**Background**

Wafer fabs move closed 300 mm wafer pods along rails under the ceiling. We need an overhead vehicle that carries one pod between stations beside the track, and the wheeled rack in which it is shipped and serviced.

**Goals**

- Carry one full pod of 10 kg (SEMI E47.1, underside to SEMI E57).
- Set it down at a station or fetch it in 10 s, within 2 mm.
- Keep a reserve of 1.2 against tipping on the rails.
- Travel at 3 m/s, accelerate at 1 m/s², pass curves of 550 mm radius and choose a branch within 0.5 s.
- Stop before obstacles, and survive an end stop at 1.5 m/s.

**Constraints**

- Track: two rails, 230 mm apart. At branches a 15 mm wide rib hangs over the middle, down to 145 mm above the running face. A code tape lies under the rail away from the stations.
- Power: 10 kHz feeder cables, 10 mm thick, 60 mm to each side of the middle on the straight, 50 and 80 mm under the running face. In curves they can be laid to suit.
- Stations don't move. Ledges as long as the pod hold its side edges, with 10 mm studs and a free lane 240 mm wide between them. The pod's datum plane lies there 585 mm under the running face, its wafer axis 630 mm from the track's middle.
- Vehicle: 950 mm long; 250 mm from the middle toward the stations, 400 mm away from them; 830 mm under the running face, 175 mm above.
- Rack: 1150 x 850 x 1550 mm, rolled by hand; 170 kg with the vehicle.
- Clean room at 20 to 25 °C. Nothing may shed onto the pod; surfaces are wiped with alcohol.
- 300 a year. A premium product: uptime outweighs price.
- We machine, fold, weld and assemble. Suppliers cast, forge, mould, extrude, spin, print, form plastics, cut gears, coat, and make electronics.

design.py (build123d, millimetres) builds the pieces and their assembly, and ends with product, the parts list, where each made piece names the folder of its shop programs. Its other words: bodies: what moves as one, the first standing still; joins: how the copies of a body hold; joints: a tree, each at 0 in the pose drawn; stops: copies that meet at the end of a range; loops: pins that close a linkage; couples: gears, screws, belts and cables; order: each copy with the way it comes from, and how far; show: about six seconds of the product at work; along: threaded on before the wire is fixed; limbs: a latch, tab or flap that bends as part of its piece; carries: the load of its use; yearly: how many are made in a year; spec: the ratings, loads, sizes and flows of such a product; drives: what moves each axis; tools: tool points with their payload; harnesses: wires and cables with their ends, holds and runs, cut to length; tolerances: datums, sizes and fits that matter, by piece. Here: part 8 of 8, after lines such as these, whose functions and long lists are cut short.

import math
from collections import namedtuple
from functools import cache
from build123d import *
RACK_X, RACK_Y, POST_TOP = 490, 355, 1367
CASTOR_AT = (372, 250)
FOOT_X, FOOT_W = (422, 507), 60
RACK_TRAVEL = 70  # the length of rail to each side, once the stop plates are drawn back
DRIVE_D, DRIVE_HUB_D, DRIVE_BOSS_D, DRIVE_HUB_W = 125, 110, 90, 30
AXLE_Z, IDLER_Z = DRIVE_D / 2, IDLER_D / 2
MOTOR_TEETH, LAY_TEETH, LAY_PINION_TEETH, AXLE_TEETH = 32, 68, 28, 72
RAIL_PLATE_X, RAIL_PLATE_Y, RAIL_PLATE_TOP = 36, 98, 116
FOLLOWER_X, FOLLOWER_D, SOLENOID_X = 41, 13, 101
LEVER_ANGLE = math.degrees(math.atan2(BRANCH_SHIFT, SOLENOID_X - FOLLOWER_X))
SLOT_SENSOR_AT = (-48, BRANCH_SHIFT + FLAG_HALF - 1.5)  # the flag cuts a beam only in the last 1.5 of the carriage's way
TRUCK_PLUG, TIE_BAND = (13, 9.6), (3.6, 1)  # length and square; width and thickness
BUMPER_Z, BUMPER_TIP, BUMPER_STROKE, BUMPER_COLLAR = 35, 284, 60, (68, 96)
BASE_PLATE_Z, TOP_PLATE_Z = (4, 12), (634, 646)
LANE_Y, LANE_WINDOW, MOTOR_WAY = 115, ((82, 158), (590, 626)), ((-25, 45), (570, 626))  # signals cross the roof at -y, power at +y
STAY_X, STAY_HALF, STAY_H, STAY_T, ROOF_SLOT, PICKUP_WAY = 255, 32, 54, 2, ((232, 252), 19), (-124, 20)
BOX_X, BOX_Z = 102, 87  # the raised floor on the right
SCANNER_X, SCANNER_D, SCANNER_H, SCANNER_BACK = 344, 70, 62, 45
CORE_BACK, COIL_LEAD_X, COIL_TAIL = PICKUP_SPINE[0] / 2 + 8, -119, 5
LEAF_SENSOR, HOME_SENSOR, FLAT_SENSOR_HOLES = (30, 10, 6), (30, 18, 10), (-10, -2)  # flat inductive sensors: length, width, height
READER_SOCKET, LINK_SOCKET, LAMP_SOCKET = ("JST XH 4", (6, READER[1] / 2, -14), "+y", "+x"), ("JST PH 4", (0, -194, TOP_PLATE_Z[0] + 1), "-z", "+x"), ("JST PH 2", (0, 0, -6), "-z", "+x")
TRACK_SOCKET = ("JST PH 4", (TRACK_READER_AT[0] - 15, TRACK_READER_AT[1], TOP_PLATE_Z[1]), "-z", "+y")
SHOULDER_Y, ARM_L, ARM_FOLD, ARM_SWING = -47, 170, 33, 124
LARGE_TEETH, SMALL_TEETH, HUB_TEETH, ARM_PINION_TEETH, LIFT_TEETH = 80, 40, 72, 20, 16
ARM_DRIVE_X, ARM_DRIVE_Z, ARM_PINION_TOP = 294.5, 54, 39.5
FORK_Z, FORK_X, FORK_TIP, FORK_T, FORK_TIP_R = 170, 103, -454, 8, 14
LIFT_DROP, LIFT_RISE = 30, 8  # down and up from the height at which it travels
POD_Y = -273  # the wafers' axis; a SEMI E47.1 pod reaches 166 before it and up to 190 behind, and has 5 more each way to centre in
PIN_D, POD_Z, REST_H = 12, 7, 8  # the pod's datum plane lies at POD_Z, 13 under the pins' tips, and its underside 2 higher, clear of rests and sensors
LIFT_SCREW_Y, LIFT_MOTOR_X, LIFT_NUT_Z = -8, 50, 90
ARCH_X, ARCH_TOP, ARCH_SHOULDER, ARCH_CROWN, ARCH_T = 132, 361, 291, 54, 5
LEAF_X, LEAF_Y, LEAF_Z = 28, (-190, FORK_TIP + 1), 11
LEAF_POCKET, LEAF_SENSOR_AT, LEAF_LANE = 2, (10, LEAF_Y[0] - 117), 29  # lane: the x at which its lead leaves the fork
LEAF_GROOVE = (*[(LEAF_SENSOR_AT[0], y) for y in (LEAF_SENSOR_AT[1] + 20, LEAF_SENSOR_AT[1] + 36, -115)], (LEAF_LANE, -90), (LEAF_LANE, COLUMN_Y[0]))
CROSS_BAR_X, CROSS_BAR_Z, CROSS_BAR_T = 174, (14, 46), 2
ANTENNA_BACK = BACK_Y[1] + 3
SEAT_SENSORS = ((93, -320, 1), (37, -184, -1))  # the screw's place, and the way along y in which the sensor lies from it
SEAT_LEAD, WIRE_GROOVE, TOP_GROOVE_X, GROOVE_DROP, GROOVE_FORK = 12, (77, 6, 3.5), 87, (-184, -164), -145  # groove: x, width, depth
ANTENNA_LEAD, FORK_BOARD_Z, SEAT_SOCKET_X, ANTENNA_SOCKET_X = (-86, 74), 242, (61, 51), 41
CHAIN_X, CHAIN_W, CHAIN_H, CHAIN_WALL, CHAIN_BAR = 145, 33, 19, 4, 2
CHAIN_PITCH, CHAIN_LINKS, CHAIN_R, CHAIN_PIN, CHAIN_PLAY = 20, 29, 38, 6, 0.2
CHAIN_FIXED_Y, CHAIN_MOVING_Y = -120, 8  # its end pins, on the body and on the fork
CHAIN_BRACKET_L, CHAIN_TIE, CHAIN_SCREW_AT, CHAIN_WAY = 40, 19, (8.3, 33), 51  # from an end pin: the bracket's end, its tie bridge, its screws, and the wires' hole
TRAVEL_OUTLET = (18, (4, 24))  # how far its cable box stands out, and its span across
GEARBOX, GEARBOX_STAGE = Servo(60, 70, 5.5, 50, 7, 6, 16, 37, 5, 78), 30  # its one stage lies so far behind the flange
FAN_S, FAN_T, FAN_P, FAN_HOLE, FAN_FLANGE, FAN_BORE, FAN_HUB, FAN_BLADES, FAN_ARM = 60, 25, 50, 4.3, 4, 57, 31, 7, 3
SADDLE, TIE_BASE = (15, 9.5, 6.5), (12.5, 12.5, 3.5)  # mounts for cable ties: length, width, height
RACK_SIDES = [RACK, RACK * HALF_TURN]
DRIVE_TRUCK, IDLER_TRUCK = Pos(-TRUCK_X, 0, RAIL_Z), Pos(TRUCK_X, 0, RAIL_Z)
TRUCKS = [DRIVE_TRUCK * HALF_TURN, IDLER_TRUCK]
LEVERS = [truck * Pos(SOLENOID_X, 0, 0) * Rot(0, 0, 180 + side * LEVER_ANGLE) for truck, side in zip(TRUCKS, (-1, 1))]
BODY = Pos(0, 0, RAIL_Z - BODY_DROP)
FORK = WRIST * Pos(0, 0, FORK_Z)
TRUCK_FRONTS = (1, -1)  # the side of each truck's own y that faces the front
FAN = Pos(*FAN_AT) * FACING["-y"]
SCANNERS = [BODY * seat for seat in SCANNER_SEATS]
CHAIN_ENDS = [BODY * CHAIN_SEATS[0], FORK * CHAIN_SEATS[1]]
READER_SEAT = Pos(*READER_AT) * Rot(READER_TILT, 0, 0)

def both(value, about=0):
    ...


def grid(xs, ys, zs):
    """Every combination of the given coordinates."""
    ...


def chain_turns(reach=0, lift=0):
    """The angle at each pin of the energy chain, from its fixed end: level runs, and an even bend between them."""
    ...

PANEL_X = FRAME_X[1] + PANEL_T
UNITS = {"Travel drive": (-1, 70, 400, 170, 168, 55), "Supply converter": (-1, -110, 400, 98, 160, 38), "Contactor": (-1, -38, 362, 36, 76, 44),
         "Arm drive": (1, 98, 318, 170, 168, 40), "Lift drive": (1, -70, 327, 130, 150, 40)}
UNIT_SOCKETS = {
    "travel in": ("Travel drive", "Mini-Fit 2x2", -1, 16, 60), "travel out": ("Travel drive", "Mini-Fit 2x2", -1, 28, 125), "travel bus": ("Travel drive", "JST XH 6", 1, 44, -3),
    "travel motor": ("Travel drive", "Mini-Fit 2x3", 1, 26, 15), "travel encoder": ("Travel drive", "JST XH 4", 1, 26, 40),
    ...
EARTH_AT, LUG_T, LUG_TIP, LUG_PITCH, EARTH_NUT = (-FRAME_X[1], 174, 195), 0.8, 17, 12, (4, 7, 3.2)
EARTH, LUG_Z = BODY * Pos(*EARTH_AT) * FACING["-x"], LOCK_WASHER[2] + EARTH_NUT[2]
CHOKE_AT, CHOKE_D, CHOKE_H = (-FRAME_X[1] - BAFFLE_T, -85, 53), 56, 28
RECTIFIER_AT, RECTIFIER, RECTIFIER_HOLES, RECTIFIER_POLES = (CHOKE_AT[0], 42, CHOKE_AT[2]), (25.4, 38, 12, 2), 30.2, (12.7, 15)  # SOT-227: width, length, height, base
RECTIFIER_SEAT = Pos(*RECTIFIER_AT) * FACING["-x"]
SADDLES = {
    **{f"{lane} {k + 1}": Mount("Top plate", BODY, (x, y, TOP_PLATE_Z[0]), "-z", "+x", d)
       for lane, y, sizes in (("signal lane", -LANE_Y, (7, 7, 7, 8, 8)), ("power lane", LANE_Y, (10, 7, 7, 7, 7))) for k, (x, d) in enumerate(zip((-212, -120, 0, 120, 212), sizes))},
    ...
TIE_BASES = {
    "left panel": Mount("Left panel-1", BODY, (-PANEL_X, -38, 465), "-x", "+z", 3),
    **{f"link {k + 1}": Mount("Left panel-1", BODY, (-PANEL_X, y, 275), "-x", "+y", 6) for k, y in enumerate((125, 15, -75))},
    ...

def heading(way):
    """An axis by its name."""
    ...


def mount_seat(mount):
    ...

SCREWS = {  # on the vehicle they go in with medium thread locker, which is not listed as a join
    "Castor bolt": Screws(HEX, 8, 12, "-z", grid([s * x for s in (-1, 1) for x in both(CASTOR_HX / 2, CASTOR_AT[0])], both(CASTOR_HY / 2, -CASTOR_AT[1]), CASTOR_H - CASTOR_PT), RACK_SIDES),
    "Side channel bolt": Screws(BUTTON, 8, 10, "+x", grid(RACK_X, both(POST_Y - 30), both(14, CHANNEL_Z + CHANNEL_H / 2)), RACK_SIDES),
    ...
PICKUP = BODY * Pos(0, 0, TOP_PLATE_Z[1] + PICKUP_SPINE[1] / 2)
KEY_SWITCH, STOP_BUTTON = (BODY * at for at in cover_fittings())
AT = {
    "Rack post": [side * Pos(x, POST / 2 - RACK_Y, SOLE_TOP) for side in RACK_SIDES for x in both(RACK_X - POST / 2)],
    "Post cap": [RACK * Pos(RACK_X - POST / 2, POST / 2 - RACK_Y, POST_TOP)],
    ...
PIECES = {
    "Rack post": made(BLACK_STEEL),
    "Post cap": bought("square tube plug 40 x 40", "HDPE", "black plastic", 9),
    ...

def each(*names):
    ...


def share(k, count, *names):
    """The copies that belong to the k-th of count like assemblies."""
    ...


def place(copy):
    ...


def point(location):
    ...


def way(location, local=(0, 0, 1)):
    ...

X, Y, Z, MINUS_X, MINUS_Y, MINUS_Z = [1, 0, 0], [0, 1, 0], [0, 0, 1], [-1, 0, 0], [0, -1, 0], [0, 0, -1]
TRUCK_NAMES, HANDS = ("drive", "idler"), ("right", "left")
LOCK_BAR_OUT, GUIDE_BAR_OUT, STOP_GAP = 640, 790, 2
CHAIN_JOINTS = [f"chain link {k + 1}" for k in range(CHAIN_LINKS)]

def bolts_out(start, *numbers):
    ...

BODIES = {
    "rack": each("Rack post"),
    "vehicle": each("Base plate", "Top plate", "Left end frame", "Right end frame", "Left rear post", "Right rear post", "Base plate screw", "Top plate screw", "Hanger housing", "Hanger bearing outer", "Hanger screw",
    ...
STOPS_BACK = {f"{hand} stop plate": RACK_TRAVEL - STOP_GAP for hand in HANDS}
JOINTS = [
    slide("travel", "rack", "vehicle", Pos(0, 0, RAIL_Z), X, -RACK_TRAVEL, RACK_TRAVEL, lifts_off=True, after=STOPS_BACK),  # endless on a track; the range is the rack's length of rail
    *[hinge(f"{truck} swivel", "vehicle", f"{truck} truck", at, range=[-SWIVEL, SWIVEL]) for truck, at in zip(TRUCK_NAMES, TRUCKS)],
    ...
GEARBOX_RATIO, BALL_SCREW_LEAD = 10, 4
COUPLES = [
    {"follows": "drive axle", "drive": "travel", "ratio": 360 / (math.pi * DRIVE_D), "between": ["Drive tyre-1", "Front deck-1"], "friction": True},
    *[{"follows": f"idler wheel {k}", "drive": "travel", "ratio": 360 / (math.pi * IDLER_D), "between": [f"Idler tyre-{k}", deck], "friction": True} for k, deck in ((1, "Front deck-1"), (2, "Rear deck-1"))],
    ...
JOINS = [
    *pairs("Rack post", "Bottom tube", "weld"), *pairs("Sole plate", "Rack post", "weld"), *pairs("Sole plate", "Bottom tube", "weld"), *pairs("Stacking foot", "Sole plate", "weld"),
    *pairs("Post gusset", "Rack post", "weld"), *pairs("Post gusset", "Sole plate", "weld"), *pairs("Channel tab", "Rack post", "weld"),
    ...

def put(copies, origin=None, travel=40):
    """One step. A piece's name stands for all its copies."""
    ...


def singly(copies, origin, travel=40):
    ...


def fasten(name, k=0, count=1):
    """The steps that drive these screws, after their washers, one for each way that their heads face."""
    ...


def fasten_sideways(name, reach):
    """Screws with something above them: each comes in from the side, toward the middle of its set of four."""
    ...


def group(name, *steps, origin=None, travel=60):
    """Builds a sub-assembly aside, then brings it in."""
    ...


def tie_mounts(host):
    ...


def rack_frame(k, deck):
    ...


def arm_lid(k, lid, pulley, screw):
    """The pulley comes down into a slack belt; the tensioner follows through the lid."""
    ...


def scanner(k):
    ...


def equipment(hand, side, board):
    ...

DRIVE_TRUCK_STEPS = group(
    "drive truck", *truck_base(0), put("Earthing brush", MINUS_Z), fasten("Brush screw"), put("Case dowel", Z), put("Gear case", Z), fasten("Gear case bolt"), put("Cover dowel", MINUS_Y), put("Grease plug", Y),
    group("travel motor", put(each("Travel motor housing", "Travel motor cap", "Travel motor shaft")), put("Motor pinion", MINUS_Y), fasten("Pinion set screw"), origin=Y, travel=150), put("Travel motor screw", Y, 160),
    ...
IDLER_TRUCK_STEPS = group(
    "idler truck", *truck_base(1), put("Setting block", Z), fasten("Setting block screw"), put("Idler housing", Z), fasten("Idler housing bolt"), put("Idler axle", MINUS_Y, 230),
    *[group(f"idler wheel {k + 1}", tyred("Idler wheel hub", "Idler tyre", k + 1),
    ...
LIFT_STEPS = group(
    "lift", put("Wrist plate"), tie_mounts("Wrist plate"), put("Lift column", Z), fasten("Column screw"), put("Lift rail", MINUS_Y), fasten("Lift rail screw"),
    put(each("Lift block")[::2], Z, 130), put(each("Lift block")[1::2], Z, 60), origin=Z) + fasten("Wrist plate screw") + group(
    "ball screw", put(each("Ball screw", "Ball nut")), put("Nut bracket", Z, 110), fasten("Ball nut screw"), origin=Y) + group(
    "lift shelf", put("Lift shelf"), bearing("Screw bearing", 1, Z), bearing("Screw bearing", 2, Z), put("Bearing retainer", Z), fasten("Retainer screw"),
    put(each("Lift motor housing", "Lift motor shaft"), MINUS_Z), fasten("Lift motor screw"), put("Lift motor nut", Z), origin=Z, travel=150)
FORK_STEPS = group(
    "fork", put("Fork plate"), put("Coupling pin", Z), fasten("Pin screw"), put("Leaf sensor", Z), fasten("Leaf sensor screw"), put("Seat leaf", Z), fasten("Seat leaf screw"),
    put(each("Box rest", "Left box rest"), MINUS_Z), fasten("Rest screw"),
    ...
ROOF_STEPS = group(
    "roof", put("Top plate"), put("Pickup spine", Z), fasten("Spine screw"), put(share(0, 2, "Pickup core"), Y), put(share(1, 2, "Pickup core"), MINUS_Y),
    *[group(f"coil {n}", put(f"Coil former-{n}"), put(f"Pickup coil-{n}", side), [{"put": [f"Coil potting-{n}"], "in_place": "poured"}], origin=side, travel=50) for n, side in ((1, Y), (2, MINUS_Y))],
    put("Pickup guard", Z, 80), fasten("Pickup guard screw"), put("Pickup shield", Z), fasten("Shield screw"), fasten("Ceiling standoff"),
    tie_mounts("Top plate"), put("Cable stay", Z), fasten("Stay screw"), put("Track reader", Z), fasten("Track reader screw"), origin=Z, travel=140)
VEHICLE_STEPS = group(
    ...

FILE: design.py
    group("right end", put("Right end frame"), equipment("Right", 1, "Control board"), *map(scanner, range(3)), fasten("Scanner screw"),
          group("arm drive", put("Arm drive bracket"), put(each("Gearbox housing", "Gearbox output", "Gearbox input"), Z), fasten_sideways("Gearbox screw", 60), put("Arm pinion", MINUS_Z), fasten("Arm pinion set screw"),
                put(each("Arm motor housing", "Arm motor shaft"), Z), fasten("Arm motor screw"), put("Input set screw", way(place("Input set screw-1"))), origin=X), fasten("Drive bracket screw"), origin=Z),
    singly(("Left rear post", "Right rear post"), Z), fasten("Base plate screw"), singly(("Left corner liner", "Right corner liner"), MINUS_Y, 50), fasten("Corner liner screw"),
    tie_mounts("Left corner liner-1"), group("home sensor", put("Home bracket"), put("Home sensor", MINUS_Y), fasten("Home sensor screw"), origin=MINUS_Y), fasten("Home bracket screw"),
    put("Left bay liner", MINUS_Y, 360), fasten("Left liner screw"), put("Right bay liner", MINUS_Y, 360), fasten("Right liner screw"),
    put("Floor standoff", Z), fasten("Box standoff"), singly(("Rear floor", "Front floor"), Z, 60),
    [{"group": "front box", "steps": put("Front floor box") + put(share(0, 2, "Chain nut"), MINUS_Z) + put("Wire bush-1", Z)}],
    [{"put": [box], "path": [[0, 0, 15], [-80, 0, 0], [0, 0, 80]]} for box in ("Rear floor box-1", "@front box")], fasten("Floor screw"), fasten("Box screw"),
    group("upper arm", put("Upper arm"), put("Elbow post", Z), fasten("Elbow post screw"), origin=Z), fasten("Upper arm screw"),
    put("Shoulder sun", Z, 60), fasten("Shoulder sun screw"), put("Arm belt-1", Z, 60), arm_lid(0, "Upper arm lid", "Elbow pulley", "Upper lid screw"),
    put("Joint spacer-1", Z), put("Forearm", Z), fasten("Forearm screw"), put("Elbow sun", Z), fasten("Elbow sun screw"), put("Arm belt-2", Z),
    arm_lid(1, "Forearm lid", "Wrist pulley", "Forearm lid screw"), put("Joint spacer-2", Z),
    LIFT_STEPS, fasten("Shelf screw"), put("Screw lock nut", Z), put("Lift pulley-1", Z), fasten("Pulley set screw", 0, 2), put("Lift pulley-2", Z), fasten("Pulley set screw", 1, 2), put("Lift belt", Z),
    put("Lift cover", Y, 90), fasten("Lift cover screw"), put("Belt hood", Z), fasten("Belt hood screw"),
    FORK_STEPS, fasten("Lift block screw"), fasten("Nut bracket screw"),
    group("energy chain", put("Fixed chain bracket"), [{"put": [link], "in_place": "opened"} for link in each("Energy chain link", "Moving chain bracket")], origin=Y, travel=520),
    fasten("Chain screw", 0, 2), [{"put": share(1, 2, "Chain screw"), "path": [[0, 0, -50], [0, -450, 0]]}],
    put("Back panel", MINUS_Y), fasten("Back panel screw"),
    singly(("Reflector", "Heel stop"), MINUS_Y), fasten("Reflector screw"), fasten("Heel stop screw"),
    group("guard", put("Guard bar"), put("Guard pad", MINUS_Y, 60), put("Sensor arch", Y), fasten("Arch screw"), put("Pod sensor", Y), fasten("Pod sensor screw"), tie_mounts("Sensor arch-1"),
          origin=MINUS_Y, travel=400), fasten("Guard bar screw"),
    ROOF_STEPS, fasten("Top plate screw"), DRIVE_TRUCK_STEPS, IDLER_TRUCK_STEPS,
    put("Hanger washer", MINUS_Z, 10), [{"put": each("Hanger screw"), "path": [[0, 0, -100], [0, -300, 0]]}],
    group("ceiling", put("Ceiling"), put("Ceiling pad", MINUS_Z), put("Reader bracket", MINUS_Z), fasten("Reader bracket screw"), put("Reader cradle", MINUS_Y), fasten("Cradle screw"),
          put("Code reader", MINUS_Y), fasten("Reader screw"), origin=MINUS_Y, travel=400),
    fasten("Ceiling screw"),
    put("Upper trim", MINUS_Y), fasten("Upper trim screw"), put("Station link", Z), fasten("Station link screw"), put("Lower trim", MINUS_Y), put("Trim cup", MINUS_Y), fasten("Lower trim screw"),
    group("rear hood", put("Rear hood"), put("Hood handle", Y), fasten("Handle screw"), origin=Y, travel=130), fasten("Hood screw"),
    put(share(0, 2, "Cover shim"), Z, 10), put(share(1, 2, "Cover shim"), MINUS_Z, 10),
    group("left cover", put("Left end cover"), put("Corner lamp-1", way(place("Corner lamp-1"))), put("Key switch", way(place("Key switch-1"))), put("Panel nut-1", way(place("Panel nut-1"))),
          put(each("Stop button body", "Stop button head"), way(STOP_BUTTON)), put("Panel nut-2", way(place("Panel nut-2"))), origin=MINUS_X, travel=110),
    group("right cover", put("Right end cover"), put("Corner lamp-2", way(place("Corner lamp-2"))), origin=X, travel=160),
    fasten("Cover top screw"), fasten("Cover bottom screw"), put("Nose washer", MINUS_Y), fasten("Nose screw"), origin=MINUS_X, travel=1000)

ORDER = [
    *rack_frame(0, "Front deck"), *rack_frame(1, "Rear deck"), *put("Side channel-1", X), *put("Side channel-2", MINUS_X), *fasten("Side channel bolt"), *put("Bottom tie", MINUS_Z), *fasten("Tie bolt"), *put("Tie nut", MINUS_Z),
    *[step for k in range(4) for step in put(share(k, 4, "Castor plate", "Castor fork", "Castor wheel"), MINUS_Z)],
    *[{"put": [bolt], "path": [[0, 0, -14], [math.copysign(50, (abs(x) - CASTOR_AT[0]) * x), 0, 0], [0, 0, -150]]} for bolt in each("Castor bolt") for x in [place(bolt).position.X]],
    *put("Deck nut", MINUS_Z, 60), *put("Post cap", Z),
    *VEHICLE_STEPS,
    *[step for k, side in enumerate(RACK_SIDES) for step in group(f"stop plate {k + 1}", put(f"Stop plate-{k + 1}"), put(share(k, 2, "Stop pad"), way(side, MINUS_X)), origin=way(side, X), travel=130)],
    *fasten("Stop plate bolt"), *put("Guide bar", X, 1000), *fasten("Guide bar screw"),
    *group("lock bar", put("Lock bar"), put("Fork clamp", Z), fasten("Fork clamp screw"), put("Fork clamp nut", MINUS_Z), origin=MINUS_Y, travel=100), *fasten("Lock bar bolt"),
]

# ---- Electrics
# Supplies
#   Track cables, 10 kHz -> two pickup coils in series, 310 V, 12 A in resonance with the power board's capacitors -> bridge module and choke, on the frame
#   -> power board (shunt regulator, overvoltage crowbar) -> dc link, 280 V, 4 A.
#   Dc link -> 5 A fuse -> contactor -> travel, arm and lift drives, in a chain, each with its own inrush resistor; dc link -> 2 A fuse -> supply converter -> 24 V, 6 A (Link, Power and Lift link harnesses).
#   The converter and the drives isolate: LINK_RETURN, the link's negative, meets GND, that of the 24 V, nowhere.
#   24 V -> control board: 3 A fuse for the solenoids, 2.5 A for the drives' logic and the brakes, 2 A for all else (Signal harness).
#   Frame, drives and motors are bonded to the earth stud (PE), and through the drive truck's earthing brush to the rail.
# Motors
#   Travel motor, its brake and encoder <- travel drive (Travel motor harness); arm motor, its brake and encoder <- arm drive (Arm motor, Arm encoder);
#   lift motor, its brake and encoder <- lift drive (Arm harness, in the energy chain). The drives take their orders by CAN (Signal harness, Drive bus).
#   All encoders are absolute, and stay alive in a stop. The track reader tells the place on the track, whatever the tyres slip.
#   Branch solenoids <- the control board's two bridges; fan <- 24 V (Signal harness).
# Sensors, lamps and the stop circuit
#   Slot sensors and home sensor -> control board's inputs; track reader, code reader and station link -> its RS-485 ports; lamps <- its outputs (Signal harness). Scanners -> its inputs (own cables).
#   The home sensor sees the fork itself, behind all belts: the vehicle travels only while it is on.
#   Seat sensors, leaf sensor, pod sensor and tag antenna -> fork board (own leads) -> RS-485 -> control board (Arm harness).
#   Channel 1: 24 V -> key switch -> stop button -> STO1 -> the first safe-torque-off input of each drive, and the contactor's coil, whose auxiliary contact the board watches.
#   Channel 2: 24 V -> the stop button's second contact -> STO2_BRAKES -> the second input of each drive, and the only feed of the three spring-applied brakes.
SUPPLY, DRIVE_BUS = ["+24V", "GND"], ["CANH", "CANL", "GND", "+24V_DRIVES", "STO1", "STO2_BRAKES"]
# What hangs on each socket of the boards, from pin 1 onward
SOCKETS = {
    "Control board": {
        "J1": {"converter": ["+24V_IN", "GND"]},
        "J2": {"key switch": ["+24V"], "stop button": ["STO1", "+24V_DRIVES", "STO2_BRAKES"], "contactor": ["STO1", "DRIVES_ON", "RUN", "GND"],
               "fan": SUPPLY, "left lamp": ["+24V", "LEFT_LAMP"], "travel bus": DRIVE_BUS},
        "J3": {f"{truck} {name}": [net.format(truck.upper()) for net in nets] for truck in TRUCK_NAMES
               for name, nets in (("solenoid", ["{}_PUSH", "{}_PULL"]), ("slots", [*SUPPLY, "{}_SLOT1", "{}_SLOT2"]))},
        "J4": {"station link": [*SUPPLY, "LINK_A", "LINK_B"], "code reader": [*SUPPLY, "READER_A", "READER_B"],
               "right lamp": ["+24V", "RIGHT_LAMP"]},
        **{f"J{k + 4}": {"scanner": [*SUPPLY, f"NEAR{k}", f"FAR{k}"]} for k in (1, 2, 3)},
        "J8": {"arm bus": DRIVE_BUS},
        "J9": {"fork": [*SUPPLY, "FORK_A", "FORK_B"]},
        "J10": {"track reader": [*SUPPLY, "READER_A", "READER_B"], "home sensor": [*SUPPLY, "FORK_HOME"]},
    },
    "Fork board": {
        "J1": {"control": [*SUPPLY, "FORK_A", "FORK_B"]},
        **{f"J{k + 1}": {"seat": [*SUPPLY, f"SEAT{k}"]} for k in (1, 2, 3, 4)},
        "J6": {"pod sensor": [*SUPPLY, "POD"]},
        "J7": {"antenna": ["ANT1", "ANT2"]},
        "J8": {"leaf": [*SUPPLY, "LEAF"]},
    },
}
COLOURS = {"+24V": "brown", "+24V_IN": "red", "+5V": "red", "GND": "blue", "0V": "blue", "PE": "green-yellow", "CANH": "yellow", "CANL": "green", "LINK": "red", "DRIVES": "red", "CONVERTER": "orange",
           "LINK_RETURN": "black", "+24V_DRIVES": "red", "STO1": "orange", "STO2_BRAKES": "violet",
           "U": "red", "W": "black", "BRAKE1": "yellow", "BRAKE2": "yellow", "DRIVE_PUSH": "orange", "DRIVE_PULL": "red", "IDLER_PUSH": "blue", "IDLER_PULL": "violet"}
DC_LINK, WINDINGS, BRAKE, ENCODER = ["LINK", "LINK_RETURN", "PE"], ["U", "V", "W", "PE"], ["BRAKE1", "BRAKE2"], ["+5V", "0V", "DATA_A", "DATA_B"]
LINK_WIRE, SENSOR_WIRE, FINE_WIRE, ENCODER_CABLE = "AWG18 600 V", "AWG26 PTFE", "AWG28 PTFE", ("4x0.14 screened robot cable", 4.4)
CHAIN_WIRE, DATA_PAIR = "AWG26 PTFE flex 600 V", ("2x0.08 screened PTFE robot cable", 1.8)


def end(copy, frame, by, at, out, row, **more):
    return {"on": copy, "by": by, "at": point(frame * Pos(*at)), "out": way(frame, heading(out)), "row": way(frame, heading(row)), **more}


def unit_ends(*names):
    ends = {}
    for name in names:
        unit, plug, top, x, y = UNIT_SOCKETS[name]
        side, _, z, _, height, _ = UNITS[unit]
        ends[name] = end(f"{unit}-1", BODY, plug, (side * (PANEL_X + x), y, z + top * (height / 2 - 10)), "+z" if top > 0 else "-z", "+y")
    return ends


def board_ends(board, *refs):
    return {ref: {"board": f"{board}-1", "ref": ref} for ref in refs}


def threaded(ends):
    """Their housings go on after the wires are threaded."""
    return {name: {**plug, "fitted_in_place": True} for name, plug in ends.items()}


def sensor_lead(copy, size):
    return end(copy, place(copy), "lead", (-size[0] / 2, 0, size[2] / 2), "-x", "+y", pitch=1)


def truck_plug(k, number):
    """Plugs 1 and 2 are the slot sensors', 3 and 4 the solenoid's; the first of each pair comes from the body."""
    plug, other = (f"Truck plug-{4 * k + n}" for n in (number, number + 1 if number % 2 else number - 1))
    return end(other, place(plug), "Mini-Fit 2x2", (TRUCK_PLUG[0], 0, 0), "+x", "+y", drawn=plug, keyed="the body's side has sockets for the sensors and pins for the solenoid")


def hold(frame, at, along, **more):
    return {"at": point(frame * Pos(*at)), "along": way(frame, heading(along)), **more}


def stay_tie(side, y, d):
    return hold(BODY, (side * (STAY_X - STAY_T - d / 2), y, TOP_PLATE_Z[1] + 22), "+z", tie=each("Cable stay")[side < 0])


TIES = {name: hold(mount.module * mount_seat(mount), (0, 0, size[2] + mount.d / 2), "+x", tie=copy)
        for piece, table, size in (("Tie saddle", SADDLES, SADDLE), ("Tie base", TIE_BASES, TIE_BASE)) for copy, (name, mount) in zip(each(piece), table.items())}


def run(*steps, **more):
    """Ends, holds, free lengths and points; the points are the body's until another frame is named."""
    frame, via = BODY, []
    for step in steps:
        if isinstance(step, Location):
            frame = step
        else:
            via.append(point(frame * Pos(*step)) if isinstance(step, tuple) else step)
    return {"via": via, **more}


def colour(net):
    return COLOURS.get(net, "grey" if net.endswith("_B") or net.startswith("FAR") else "white")


def wires(first, second, nets, size, amps, pins=(1, 1)):
    """One wire for each net, from these pins onward."""
    return [[net, f"{first}.{pins[0] + k}", f"{second}.{pins[1] + k}", f"{size} {colour(net)}", amps * (net != "PE")] for k, net in enumerate(nets)]


def socket_wires(board, ref, size, amps, **special):
    """The wires from a board's socket to all that hangs on it; special: size, amps and first pin for the ends with that word."""
    found = []
    for name, nets in SOCKETS[board][ref].items():
        *wire, pin = special.get(name.split()[-1], (size, amps, 1))
        found += wires(ref, name, nets, *wire, (len(found) + 1, pin))
    return found


def cable(first, second, nets, kind, d, amps, pins=(1, 1)):
    return {"kind": kind, "d": d, "from": first, "to": second, "cores": [[net, str(pins[0] + k), str(pins[1] + k), colour(net), amps * (net != "PE")] for k, net in enumerate(nets)]}


def harness(name, after, ends, runs, holds=None, **conductors):
    ties = {step: TIES[step] for each_run in runs for step in each_run["via"] if isinstance(step, str) and step in TIES}
    return {"name": name, "after": after, "ends": ends, "holds": ties | (holds or {}), "runs": runs, **conductors}


def power_harnesses():
    coils = {name: end(f"Pickup coil-{k + 1}", PICKUP, "lead", (COIL_LEAD_X, side * (CORE_BACK - COIL_TAIL), 0), out, "+z", pitch=5) for k, (name, side, out) in enumerate((("rear coil", 1, "-y"), ("front coil", -1, "+y")))}
    contacts = {f"contact {k + 1}": end("Contactor-1", BODY, "ferrule", (-290, y, 334), "-z", "+y") for k, y in enumerate(both(9, UNITS["Contactor"][1]))}
    poles = {name: end("Rectifier-1", BODY * RECTIFIER_SEAT, "ring M4", (x, y, RECTIFIER[2]), "+y" if y > 0 else "-y", "+z")
             for name, (x, y, _) in zip(("plus", "ac 2", "minus", "ac 1"), SCREWS["Rectifier terminal screw"].points)}
    choke = {f"choke {k}": end("Link choke-1", place("Link choke-1"), "lead", (x, CHOKE_D / 2 + 2, CHOKE_H / 2), "+y", "+x") for k, x in enumerate(both(3), 1)}
    return [
        harness("Power", "Hanger screw-1", coils | board_ends("Power board", "J1") | unit_ends("travel out", "arm in"),
                [run("rear coil", 47, "pickup"), run("front coil", 47, "pickup"), run("pickup", 71, (PICKUP_WAY[0], 1, TOP_PLATE_Z[0] - 4), (-122, 18, 618), "coil leads", 140, (-145, 98, 620), "power lane 1", cover="braid"),
                 run("power lane 1", 110, (-262, 125, 612), "left power", 80, "left power 1", 81, "left power 2", 81, "left power 3", cover="braid"),
                 run("left power 3", 45, "left power 4", 130, (-288, 155, 270), (-290, 105, 262), "J1"), run("left power 3", 100, (-290, 150, 292), "travel out"),
                 run("power lane 1", 95, "power lane 2", 125, "power lane 3", 125, "power lane 4", 95, "power lane 5", 110, (262, LANE_Y, 612), "right power", 87, "arm feed", 85, "arm in", cover="braid")],
                {"pickup": hold(BODY, (PICKUP_WAY[0], 0, TOP_PLATE_Z[1] + 5), "+z")},
                wires=[[net, a, b, "2.5 mm2 silicone black", 12] for net, a, b in (("AC1", "J1.1", "front coil.1"), ("MID", "front coil.2", "rear coil.2"), ("AC2", "J1.2", "rear coil.1"))]  # the coils' own litz wire in silicone sleeves
                + wires("travel out", "arm in", DC_LINK, LINK_WIRE, 1.3)),
        harness("Link", "Earth nut-2", contacts | board_ends("Power board", "J2") | unit_ends("travel in", "converter in") | {"earth": end("Earth lug-1", EARTH, "spade 6.3", (LUG_TIP, 0, LUG_Z + LUG_T / 2), "+x", "+y", pitch=LUG_PITCH)},
                [run("earth", 95, (-273, 165, 268), "link 1", 140, "link 2", 95, "link 3", 35, "fuses", 32, "J2"), run("travel in", 70, "link 2"), run("contact 2", 85, "link 2"), run("contact 1", 75, "link 3"),
                 run("fuses", 53, "converter in")], {"fuses": hold(BODY, (-282, -105, 268), "+z")},
                wires=[[net, a, b, f"{LINK_WIRE} {colour(net)}", amps] for net, a, b, amps in (
                    ("DRIVES", "J2.4", "contact 1.1", 3.4), ("LINK", "contact 2.1", "travel in.1", 3.4), ("LINK_RETURN", "J2.6", "travel in.2", 3.4), ("PE", "earth.1", "travel in.3", 0),
                    ("CONVERTER", "J2.1", "converter in.1", 0.6), ("LINK_RETURN", "J2.3", "converter in.2", 0.6), ("PE", "earth.2", "converter in.3", 0))]),
        harness("Rectifier", "Power board screw-1", board_ends("Power board", "J3") | {name: poles[name] for name in ("ac 1", "ac 2")}, [run("J3", 55, "ac 1"), run("J3", 60, "ac 2")],
                wires=wires("J3", "ac 2", ["AC2"], LINK_WIRE, 4) + wires("J3", "ac 1", ["AC1"], LINK_WIRE, 4, (2, 1))),
        harness("Choke feed", "Power board screw-1", {"plus": poles["plus"], "choke": choke["choke 1"]}, [run("plus", 85, "choke")], wires=wires("plus", "choke", ["RECT"], LINK_WIRE, 4)),
        harness("Choke", "Power board screw-1", board_ends("Power board", "J4") | {"minus": poles["minus"], "choke": choke["choke 2"]}, [run("choke", 60, "J4"), run("minus", 60, "J4")],
                wires=wires("J4", "minus", ["LINK_RETURN"], LINK_WIRE, 4) + wires("J4", "choke", ["SWITCH"], LINK_WIRE, 4, (2, 1))),
        harness("Lift link", "Right unit screw-1", unit_ends("arm out", "lift in"), [run("arm out", 135, (299, 5, 425), "lift in")], wires=wires("arm out", "lift in", DC_LINK, LINK_WIRE, 0.5)),
        harness("Drive bus", "Right unit screw-1", unit_ends("bus out", "lift bus"), [run("bus out", 65, (297, 5, 410), "lift bus", cover="twisted")], wires=wires("bus out", "lift bus", DRIVE_BUS, "AWG24", 0.6)),
        harness("Control bus", "Control board screw-1", board_ends("Control board", "J8") | unit_ends("arm bus"), [run("J8", 80, "arm bus", cover="twisted")], wires=socket_wires("Control board", "J8", "AWG24", 1.1)),
    ]


def motor_harnesses():
    travel = {"motor": end("Travel motor housing-1", DRIVE_TRUCK, "lead", (151, 26, AXLE_Z + TRAVEL_OUTLET[1][0]), "-z", "+y", pitch=3), "encoder": end("Travel motor cap-1", DRIVE_TRUCK, "lead", (142.5, 102, AXLE_Z), "-y", "+z")}
    return [
        harness("Travel motor", "Hanger screw-1", travel | unit_ends("travel motor", "travel encoder"),
                [run("motor", 145, DRIVE_TRUCK, (130, 24, 5), "motor 1", cover="braid"), run("encoder", 95, DRIVE_TRUCK, (143, 60, 48), "encoder lead", 100, (112, 38, -18), "motor 1"),
                 run("motor 1", 68, "motor 2", 128, DRIVE_TRUCK, (-42, 26, -28), "stay", 140, BODY, (-256, 12, 606), "sockets", cover="braid"), run("sockets", 65, "travel motor"), run("sockets", 73, "travel encoder")],
                {"stay": stay_tie(-1, 9, 10), "sockets": hold(BODY, (-290, 25, 545), "+z")},
                wires=wires("travel motor", "motor", WINDINGS, LINK_WIRE, 4.4) + wires("travel motor", "motor", BRAKE, "AWG22", 0.3, (5, 5)), cables=[cable("travel encoder", "encoder", ENCODER, *ENCODER_CABLE, 0.15)]),
        harness("Arm motor", "Drive bracket screw-1", {"motor": end("Arm motor housing-1", BODY, "lead", (ARM_DRIVE_X, -10, ARM_DRIVE_Z + GEARBOX.length + 14), "+y", "+x")} | unit_ends("arm motor"),
                [run("motor", 140, "arm motor")], cables=[cable("arm motor", "motor", WINDINGS + BRAKE, "6x0.34 cable 600 V", 6, 1.6)]),
        harness("Arm encoder", "Drive bracket screw-1", {"encoder": end("Arm motor housing-1", BODY, "lead", (ARM_DRIVE_X, -10, ARM_DRIVE_Z + GEARBOX.length + 25), "+y", "+x")} | unit_ends("arm encoder"),
                [run("encoder", 108, "arm encoder")], cables=[cable("arm encoder", "encoder", ENCODER, *ENCODER_CABLE, 0.15)]),
    ]


def arm_harness():
    """Fine-stranded wires and two screened data pairs in a braid. They follow the reach in the energy chain, and go on from the cable guide to the lift motor in a loop."""
    ends = threaded(board_ends("Control board", "J9") | unit_ends("lift motor", "lift encoder")) | {
        "fork": {"board": "Fork board-1", "ref": "J1"}, "motor": end("Lift motor housing-1", FORK, "lead", (LIFT_MOTOR_X, 15.5, 133), "-z", "+x", pitch=1)}
    holds = {name: hold(at, (0, CHAIN_TIE, 0), "-y", tie=copy) for name, at, copy in zip(("fixed end", "moving end"), CHAIN_ENDS, each("Fixed chain bracket", "Moving chain bracket"))}
    pins = [tuple((BODY.inverse() * at).position) for at in AT["Energy chain link"]]
    runs = [run("J9", 75, (276, -158, 435), "right front 4", 120, "right front 3", 115, "right front 2", cover="braid"), run("lift motor", 97, "right front 2", cover="twisted"), run("lift encoder", 115, "right front 2", cover="twisted"),
            run("right front 2", 105, "right front 1", 95, (268, -148, 25), "floor 2", 46, "floor 1", cover="braid"),
            run("floor 1", 135, (CHAIN_X + 5, CHAIN_FIXED_Y - 40, 40), (CHAIN_X, CHAIN_FIXED_Y - CHAIN_WAY, BOX_Z - 3), "fixed end", cover="braid"),
            run("fixed end", CHAIN_LINKS * CHAIN_PITCH + 2 * CHAIN_TIE, *pins, "moving end", cover="braid", chain=True),
            run("moving end", 102, FORK, (CHAIN_X, CHAIN_MOVING_Y - CHAIN_WAY, CROSS_BAR_Z[1]), "cable guide", 105, "fork feed", 70, (95, -47, 232), "fork", cover="braid"),
            run("cable guide", 260, FORK, (125, -40, 135), (98, -22, 110), (94, -10, 20), (80, 0, -16), "wrist", cover="braid"),
            run("wrist", 125, FORK, (30, 12, -14), (56, 20, 35), "motor tie", 75, "motor", cover="braid")]
    return harness("Arm", "Chain screw-4", ends, runs, holds | {"motor tie": hold(FORK, (LIFT_MOTOR_X, 13, 65), "+z", tie="Lift motor housing-1")},
                   wires=wires("J9", "fork", SUPPLY, CHAIN_WIRE, 0.2) + wires("lift motor", "motor", WINDINGS, CHAIN_WIRE, 0.9) + wires("lift motor", "motor", BRAKE, CHAIN_WIRE, 0.3, (5, 5))
                   + wires("lift encoder", "motor", ENCODER[:2], CHAIN_WIRE, 0.15, (1, 7)),
                   cables=[cable("lift encoder", "motor", ENCODER[2:], *DATA_PAIR, 0.05, (3, 9)), cable("J9", "fork", SOCKETS["Control board"]["J9"]["fork"][2:], *DATA_PAIR, 0.05, (3, 3))])


def signal_harness():
    ends = board_ends("Control board", "J1", "J2", "J3", "J4", "J10") | unit_ends("converter", "contactor", "travel bus") | {
        "key switch": end("Key switch-1", KEY_SWITCH, "spade 2.8", (0, 0, -30), "-z", "+x", pitch=7),
        "stop button": end("Stop button body-1", STOP_BUTTON, "spade 2.8", (0, 0, -28), "-z", "+x", pins={str(k): point(STOP_BUTTON * Pos(*p)) for k, p in enumerate(grid(both(3.5), both(3.5), -28), 1)}),
        "track reader": end("Track reader-1", BODY, *TRACK_SOCKET), "home sensor": sensor_lead("Home sensor-1", HOME_SENSOR),
        "fan": end("Fan frame-1", BODY * FAN, "lead", (0, -FAN_S / 2, 2.5), "-y", "+x", pitch=1.2), "station link": end("Station link-1", BODY, *LINK_SOCKET), "code reader": end("Code reader-1", BODY * READER_SEAT, *READER_SOCKET),
        **{f"{hand} lamp": end(lamp, place(lamp), *LAMP_SOCKET) for hand, lamp in zip(("left", "right"), each("Corner lamp"))},
        **{f"{truck} {name}": truck_plug(k, number) for k, truck in enumerate(TRUCK_NAMES) for name, number in (("slots", 1), ("solenoid", 3))}}
    holds = {"head": hold(BODY, (280, -105, 580), "+z"), "right way": hold(BODY, (244, -LANE_Y, 615), "+x"), "left way": hold(BODY, (-244, -LANE_Y, 616), "+x"), "rear": hold(BODY, (20, 145, 616), "+y"),
             "left end": hold(BODY, (-282, -108, 528), "+z"), "left middle": hold(BODY, (-280, -50, 503), "+y"), "drive stay": stay_tie(-1, -9, 5), "idler stay": stay_tie(1, -9, 5)}
    runs = [run("J1", 115, (284, -158, 525), "head"), run("J2", 45, "head"), run("J3", 54, "head"), run("J4", 80, "head"), run("J10", 100, "head"),
            run("head", 120, (305, -125, 590), (310, -150, 625), "right lamp", cover="braid"),
            run("head", 65, (270, -112, 608), "right way", 36, "signal lane 5", 95, "signal lane 4", 125, "signal lane 3", 125, "signal lane 2", 95, "signal lane 1", 35, "left way",
                80, (-270, -LANE_Y, 604), "left signals", 39, "left end", cover="braid"),
            run("signal lane 4", 95, (88, -142, 620), "link lead", 90, (15, -178, 606), "station link", cover="braid"),
            run("signal lane 4", 125, (65, -95, 620), "cross lane 1", 93, "cross lane 2", 110, (32, 100, 618), "rear", 102, "rear lane 1", cover="twisted"),
            run("rear lane 1", 88, "rear lane 2", 130, (-178, 180, 606), (-184, 174, 572), "code reader", cover="sleeve"),
            run("rear", 60, "track lead", 85, (88, 160, 612), "track reader", cover="twisted"), run("rear lane 2", 95, (-182, 186, 610), "home lead 2", 127, "home lead 1", 95, (-180, 181, 396), "home sensor", cover="sleeve"),
            run("left end", 55, "converter"), run("left end", 115, (-305, -110, 490), "key switch"), run("left end", 85, (-274, -150, 528), "fan"), run("left end", 180, (-312, -115, 550), (-310, -135, 628), "left lamp", cover="braid"),  # slack to draw the cover off
            run("left end", 70, "left middle", 70, "travel bus", cover="twisted"), run("left middle", 45, "left panel", 80, "contactor"), run("left middle", 130, "stop lead", 135, (-300, 105, 545), "stop button"),
            *[leg for truck, frame, front, side, start in zip(TRUCK_NAMES, TRUCKS, TRUCK_FRONTS, (-1, 1), ("left way", "right way")) for leg in (
                run(start, 49, f"{truck} lane", 110, (side * 244, -25, 618), f"{truck} stay", 138, frame, (56, 10 * front, -25), (58, 16 * front, 12), f"{truck} truck", cover="braid"),
                run(f"{truck} truck", 65, frame, (108, 32 * front, 40), f"{truck} solenoid"), run(f"{truck} truck", 100, frame, (145, 28 * front, 28), (155, 40 * front, 34), f"{truck} slots"))]]
    return harness("Signal", "Hanger screw-1", ends, runs, holds,
                   wires=socket_wires("Control board", "J1", "AWG18", 3) + socket_wires("Control board", "J2", "AWG26", 0.1, button=("AWG24", 0.9, 2), bus=("AWG24", 0.6, 1))
                   + socket_wires("Control board", "J3", "AWG26 flex", 0.05, solenoid=("AWG22 flex", 1.2, 1)) + socket_wires("Control board", "J4", "AWG26", 0.2)
                   + socket_wires("Control board", "J10", "AWG26", 0.1) + wires("key switch", "stop button", ["KEY"], "AWG26", 0.1, (2, 1)))


def truck_harnesses(k):
    truck, frame, front = TRUCK_NAMES[k], TRUCKS[k], TRUCK_FRONTS[k]
    nets = SOCKETS["Control board"]["J3"]
    sensors = {f"slot {n + 1}": end(copy, frame, "lead", (SLOT_SENSOR_AT[0] - 8, y, RAIL_PLATE_TOP + 3), "-x", "+y", pitch=1) for n, (copy, y) in enumerate(zip(share(k, 2, "Slot sensor"), both(SLOT_SENSOR_AT[1])))}
    if k:
        fork, leads, ties = hold(frame, (-62, 25, 90), "+z"), (91, 45), {"collar": hold(frame, (BUMPER_COLLAR[0] + 5, -19.6, BUMPER_Z), "+x", tie="Bumper collar-1")}
        trunk = run("fork", 85, frame, (-58, 22, 40), "idler sensors", 145, (-40, -14, 28), (0, -12, 30), (45, -14, 32), "collar", 55, "plug", cover="sleeve")
    else:
        fork, leads, ties = hold(frame, (-66, -63, 116), "+y"), (25, 125), {}
        trunk = run("fork", 92, frame, (-48, -88, 106), "drive sensors", 140, (50, -80, 95), "solenoid side", 100, (72, 22, 52), (90, 36, 37), "plug", cover="sleeve")
    return [
        harness(f"{truck.title()} slots", f"Roller cap screw-{k + 1}", sensors | {"plug": truck_plug(k, 2)}, [*[run(name, length, "fork") for name, length in zip(sensors, leads)], trunk], {"fork": fork, **ties},
                wires=[wire for n, name in enumerate(sensors) for wire in wires("plug", name, SUPPLY, SENSOR_WIRE, 0.02) + wires("plug", name, [nets[f"{truck} slots"][2 + n]], SENSOR_WIRE, 0.01, (3 + n, 3))]),
        harness(f"{truck.title()} solenoid", f"Roller cap screw-{k + 1}",
                {"coil": end(f"Solenoid case-{k + 1}", frame, "lead", (SOLENOID_X + 22, 15 * front, 75), "+x", "+y", pitch=3), "plug": truck_plug(k, 4)},
                [run("coil", 80, frame, (163, 28 * front, 74), "plug")], wires=wires("plug", "coil", nets[f"{truck} solenoid"], "AWG22", 1.2))]


def scanner_cable(number, side, *via):
    ref = f"J{number + 4}"
    lead = end(f"Scanner base-{number}", SCANNERS[number - 1], "lead", (5 - SCANNER_BACK, side * (SCANNER_D / 2 - 2), 45), "+y" if side > 0 else "-y", "+z")
    return harness(f"Scanner {number}", "Scanner screw-1", board_ends("Control board", ref) | {"scanner": lead}, [run(ref, *via, "scanner")],
                   cables=[cable(ref, "scanner", SOCKETS["Control board"][ref]["scanner"], "4x0.14 cable", 3.9, 0.2)])

def seat_harness(number):
    """The leads lie glued in the fork's grooves, from their junction on two side by side."""
    near, right = divmod(number - 1, 2)
    side, ref, (x, y, toward) = 2 * right - 1, f"J{number + 1}", SEAT_SENSORS[near]
    aside, z = side * (-1.2 if near else 1.2), WIRE_GROOVE[2] - FORK_T - 1.5
    lane, start = side * WIRE_GROOVE[0] + aside, (side * x, y + toward * SEAT_LEAD)
    ends = threaded(board_ends("Fork board", ref)) | {"seat": end(f"Seat sensor-{number}", FORK, "lead", (*start, 0), "-z", "+x", pitch=0.9)}
    first, pitch, lengths = GROOVE_FORK + 11, 62, (81, 66) if near else (179, 62)
    above = [(start[0], -296, -2), *[(side * TOP_GROOVE_X, v, -2) for v in (-282, GROOVE_DROP[0])], (side * TOP_GROOVE_X, GROOVE_DROP[1], z)]
    holds = {f"groove {k + 1}": hold(FORK, (lane, first + k * pitch, z), "+y", by="glue", on="Fork plate-1") for k in range(2)}
    for k in (1, 2):
        tie = TIES[f"{'right' if right else 'left'} back {k}"]
        holds[f"back {k}"] = {**tie, "at": point(Pos(*tie["at"]) * Pos(aside, 0, 0))}
    lead = run("seat", lengths[0], FORK, *([(*start, z - 1)] if near else [(*start, -2.6), *above]), (lane, GROOVE_FORK, z), "groove 1", pitch, "groove 2", 80, (lane, -52, z), "back 1", 110, "back 2",
               lengths[1], (lane, -52, 175), (side * SEAT_SOCKET_X[near], -52, 198), ref, dressed=True)
    return harness(f"Seat {number}", "Fork board screw-1", ends, [lead], holds, wires=socket_wires("Fork board", ref, SENSOR_WIRE, 0.02))


def leaf_harness():
    z = WIRE_GROOVE[2] - FORK_T - 1.5
    mouth, drop, *bends, _ = LEAF_GROOVE
    holds = {f"groove {k}": hold(FORK, (*p, z), "+y", by="glue", on="Fork plate-1") for k, p in enumerate(((drop[0], drop[1] + 20), (drop[0], drop[1] + 130), (LEAF_LANE, -75)), 1)}
    lead = run("leaf", 42, FORK, (*mouth, 1), (*drop, z), "groove 1", 110, "groove 2", 72, *[(*p, z) for p in bends], "groove 3", 40, (LEAF_LANE, -53, z), "leaf lead 1", 127, "leaf lead 2", 81, (LEAF_LANE, -52, 198), "J8", dressed=True)
    return harness("Leaf", "Fork board screw-1", threaded(board_ends("Fork board", "J8")) | {"leaf": sensor_lead("Leaf sensor-1", LEAF_SENSOR)}, [lead], holds, wires=socket_wires("Fork board", "J8", SENSOR_WIRE, 0.02))


HARNESSES = [
    *power_harnesses(), *motor_harnesses(), arm_harness(), signal_harness(), *truck_harnesses(0), *truck_harnesses(1),
    scanner_cable(1, -1, 140, (290, -167, 450)), scanner_cable(2, 1, 100, (295, 45, 590)), scanner_cable(3, 1, 60, "right panel 1", 110, "right panel 2", 120, "right middle", 140, (300, 10, 60)),
    *[seat_harness(number) for number in (1, 2, 3, 4)], leaf_harness(),
    harness("Antenna", "Reflector screw-1", threaded(board_ends("Fork board", "J7")) | {"antenna": end("Tag antenna-1", FORK, "lead", (ANTENNA_LEAD[0], ANTENNA_BACK, ANTENNA_LEAD[1]), "+y", "+x", pitch=2)},
            [run("antenna", 68, FORK, (ANTENNA_LEAD[0], -47, ANTENNA_LEAD[1]), "antenna lead", 125, (-92, -55, 148), (-ANTENNA_SOCKET_X, -55, 160), (-ANTENNA_SOCKET_X, -52, 198), "J7", cover="braid", dressed=True)], wires=socket_wires("Fork board", "J7", FINE_WIRE, 0.3)),
    harness("Pod sensor", "Guard bar screw-1", board_ends("Fork board", "J6") | {"pod sensor": end("Pod sensor-1", FORK, "lead", (35, -58, ARCH_TOP - 4), "+x", "+z", pitch=1)},
            [run("pod sensor", 140, FORK, (75, -59, 352), (120, -60, 310), "arch", 65, "J6", cover="sleeve")], wires=socket_wires("Fork board", "J6", "AWG26", 0.06)),
]

# ---- Drives: rated and peak torque of each motor, N m, at 3000 rpm
TRAVEL_TORQUE, ARM_TORQUE, LIFT_TORQUE = (2.39, 7.2), (0.64, 1.9), (0.32, 1.0)
TRAVEL_RATIO = LAY_TEETH / MOTOR_TEETH * AXLE_TEETH / LAY_PINION_TEETH
REACH_RATIO = GEARBOX_RATIO * HUB_TEETH / ARM_PINION_TEETH  # so low that the motor's brake slips at 23 N m at the shoulder, before a belt's teeth do
SHOULDER_LIMIT = 32  # N m: the drive's peak is limited to what the belts' teeth carry


def fork_moves(start, stop, seconds, beat=0.04):
    steps, count = [], round(seconds / beat)
    for k in range(1, count + 1):
        reach, lift = (round(a + (b - a) * (1 - math.cos(math.pi * k / count)) / 2, 2) for a, b in zip(start, stop))
        chain = {name: round(turn - drawn, 4) for name, turn, drawn in zip(CHAIN_JOINTS, chain_turns(reach, lift), chain_turns())}
        steps.append({"move": {"reach": reach, "lift": lift, **chain}, "seconds": beat, "steady": True})
    return steps


def ratings(torques, gain):
    return {"rated": round(torques[0] * gain), "peak": round(torques[1] * gain)}


product = {
    "name": "Overhead FOUP transport vehicle in its shipping rack",
    "yearly": 300,
    "pieces": {name: entry if "bought" in entry else {"folder": name.lower().replace(" ", "_"), **entry} for name, entry in PIECES.items()},
    "bodies": BODIES,
    "joins": JOINS,
    "joints": JOINTS,
    "couples": COUPLES,
    "loops": [{"type": "slot", "between": [f"{truck} lever", f"{truck} carriage"], "at": point(follower * Pos(0, 0, -9)), "axis": Z, "along": way(lever, X)}
              for truck, follower, lever in zip(TRUCK_NAMES, AT["Cam follower"], LEVERS)]
             + [{"between": [CHAIN_JOINTS[-1], "fork"], "at": point(CHAIN_ENDS[1]), "axis": X}],
    "limbs": [{"name": "seat leaf", "of": "Seat leaf-1", "box": [[-LEAF_X - 1, LEAF_Y[1] - 1, -LEAF_POCKET], [LEAF_X + 1, LEAF_Y[0] - 30, LEAF_Z + 1]],
               "at": point(FORK * Pos(0, LEAF_Y[0] - 30, 1.2)), "axis": X, "range": [0, 2.8]}],
    "stops": [{"joint": "lift", "at": at, "between": ["Nut bracket-1", "Lift column-1"]} for at in (-LIFT_DROP, LIFT_RISE)],
    "drives": [
        {"joint": "travel", "by": ["Travel motor housing-1", "Travel motor shaft-1"], **ratings(TRAVEL_TORQUE, 0.94 * TRAVEL_RATIO * 2000 / DRIVE_D), "speed": 3300, "brake": True},
        {"joint": "reach", "by": ["Arm motor housing-1", "Arm motor shaft-1"], **ratings(ARM_TORQUE, 0.94 * REACH_RATIO), "peak": SHOULDER_LIMIT, "speed": 120, "brake": True},
        {"joint": "lift", "by": ["Lift motor housing-1", "Lift motor shaft-1"], **ratings(LIFT_TORQUE, 0.855 * 2000 * math.pi / BALL_SCREW_LEAD), "speed": 100, "brake": True},
        *[{"joint": f"{truck} branch", "by": [f"Solenoid case-{k + 1}", f"Solenoid shaft-{k + 1}"], "rated": 0.6, "peak": 0.6, "speed": 210, "brake": False} for k, truck in enumerate(TRUCK_NAMES)],
        {"joint": "fan", "by": ["Fan frame-1", "Fan rotor-1"], "rated": 0.003, "peak": 0.005, "speed": 27000, "brake": False},
    ],
    "tools": [{"on": "Fork plate-1", "at": point(FORK * Pos(0, POD_Y, POD_Z)), "payload_kg": 10}],
    "carries": [{"on": ["Fork plate-1"], "newtons": 100}],
    "tolerances": {"together": [["Gear case", "Drive truck base"], ["Gear case", "Gear cover"]]},
    "order": ORDER,
    "harnesses": HARNESSES,
    "show": [
        {"move": bolts_out(""), "seconds": 0.4},
        {"move": {"lock bar": LOCK_BAR_OUT, "guide bar": GUIDE_BAR_OUT, **STOPS_BACK}, "seconds": 0.6},
        {"move": {"travel": -RACK_TRAVEL}, "seconds": 0.6},
        {"move": {"travel": RACK_TRAVEL, **{f"{truck} branch": round(2 * LEVER_ANGLE, 1) for truck in TRUCK_NAMES}}, "seconds": 1},
        *fork_moves((0, 0), (ARM_SWING, 0), 1.5),
        *fork_moves((ARM_SWING, 0), (ARM_SWING, -LIFT_DROP), 0.4),
        *fork_moves((ARM_SWING, -LIFT_DROP), (ARM_SWING, LIFT_RISE), 0.4),
        *fork_moves((ARM_SWING, LIFT_RISE), (0, LIFT_RISE), 1.3),
        *fork_moves((0, LIFT_RISE), (0, 0), 0.2),
        {"move": {"travel": 0, **{f"{truck} branch": 0 for truck in TRUCK_NAMES}}, "seconds": 0.6},
    ],
    "spec": {
        "size": [2 * FOOT_X[1], None, POST_TOP],
        "grams": 130000,  # an estimate for vehicle and rack, without a pod
        "volts": 280, "watts": 1100, "rpm": 3000, "wafer": 300, "range_c": [20, 25],
        "mates": [["Fork plate-1", "SEMI E57 secondary coupling pins", point(FORK * Pos(0, POD_Y, POD_Z)), Z]],
    },
}
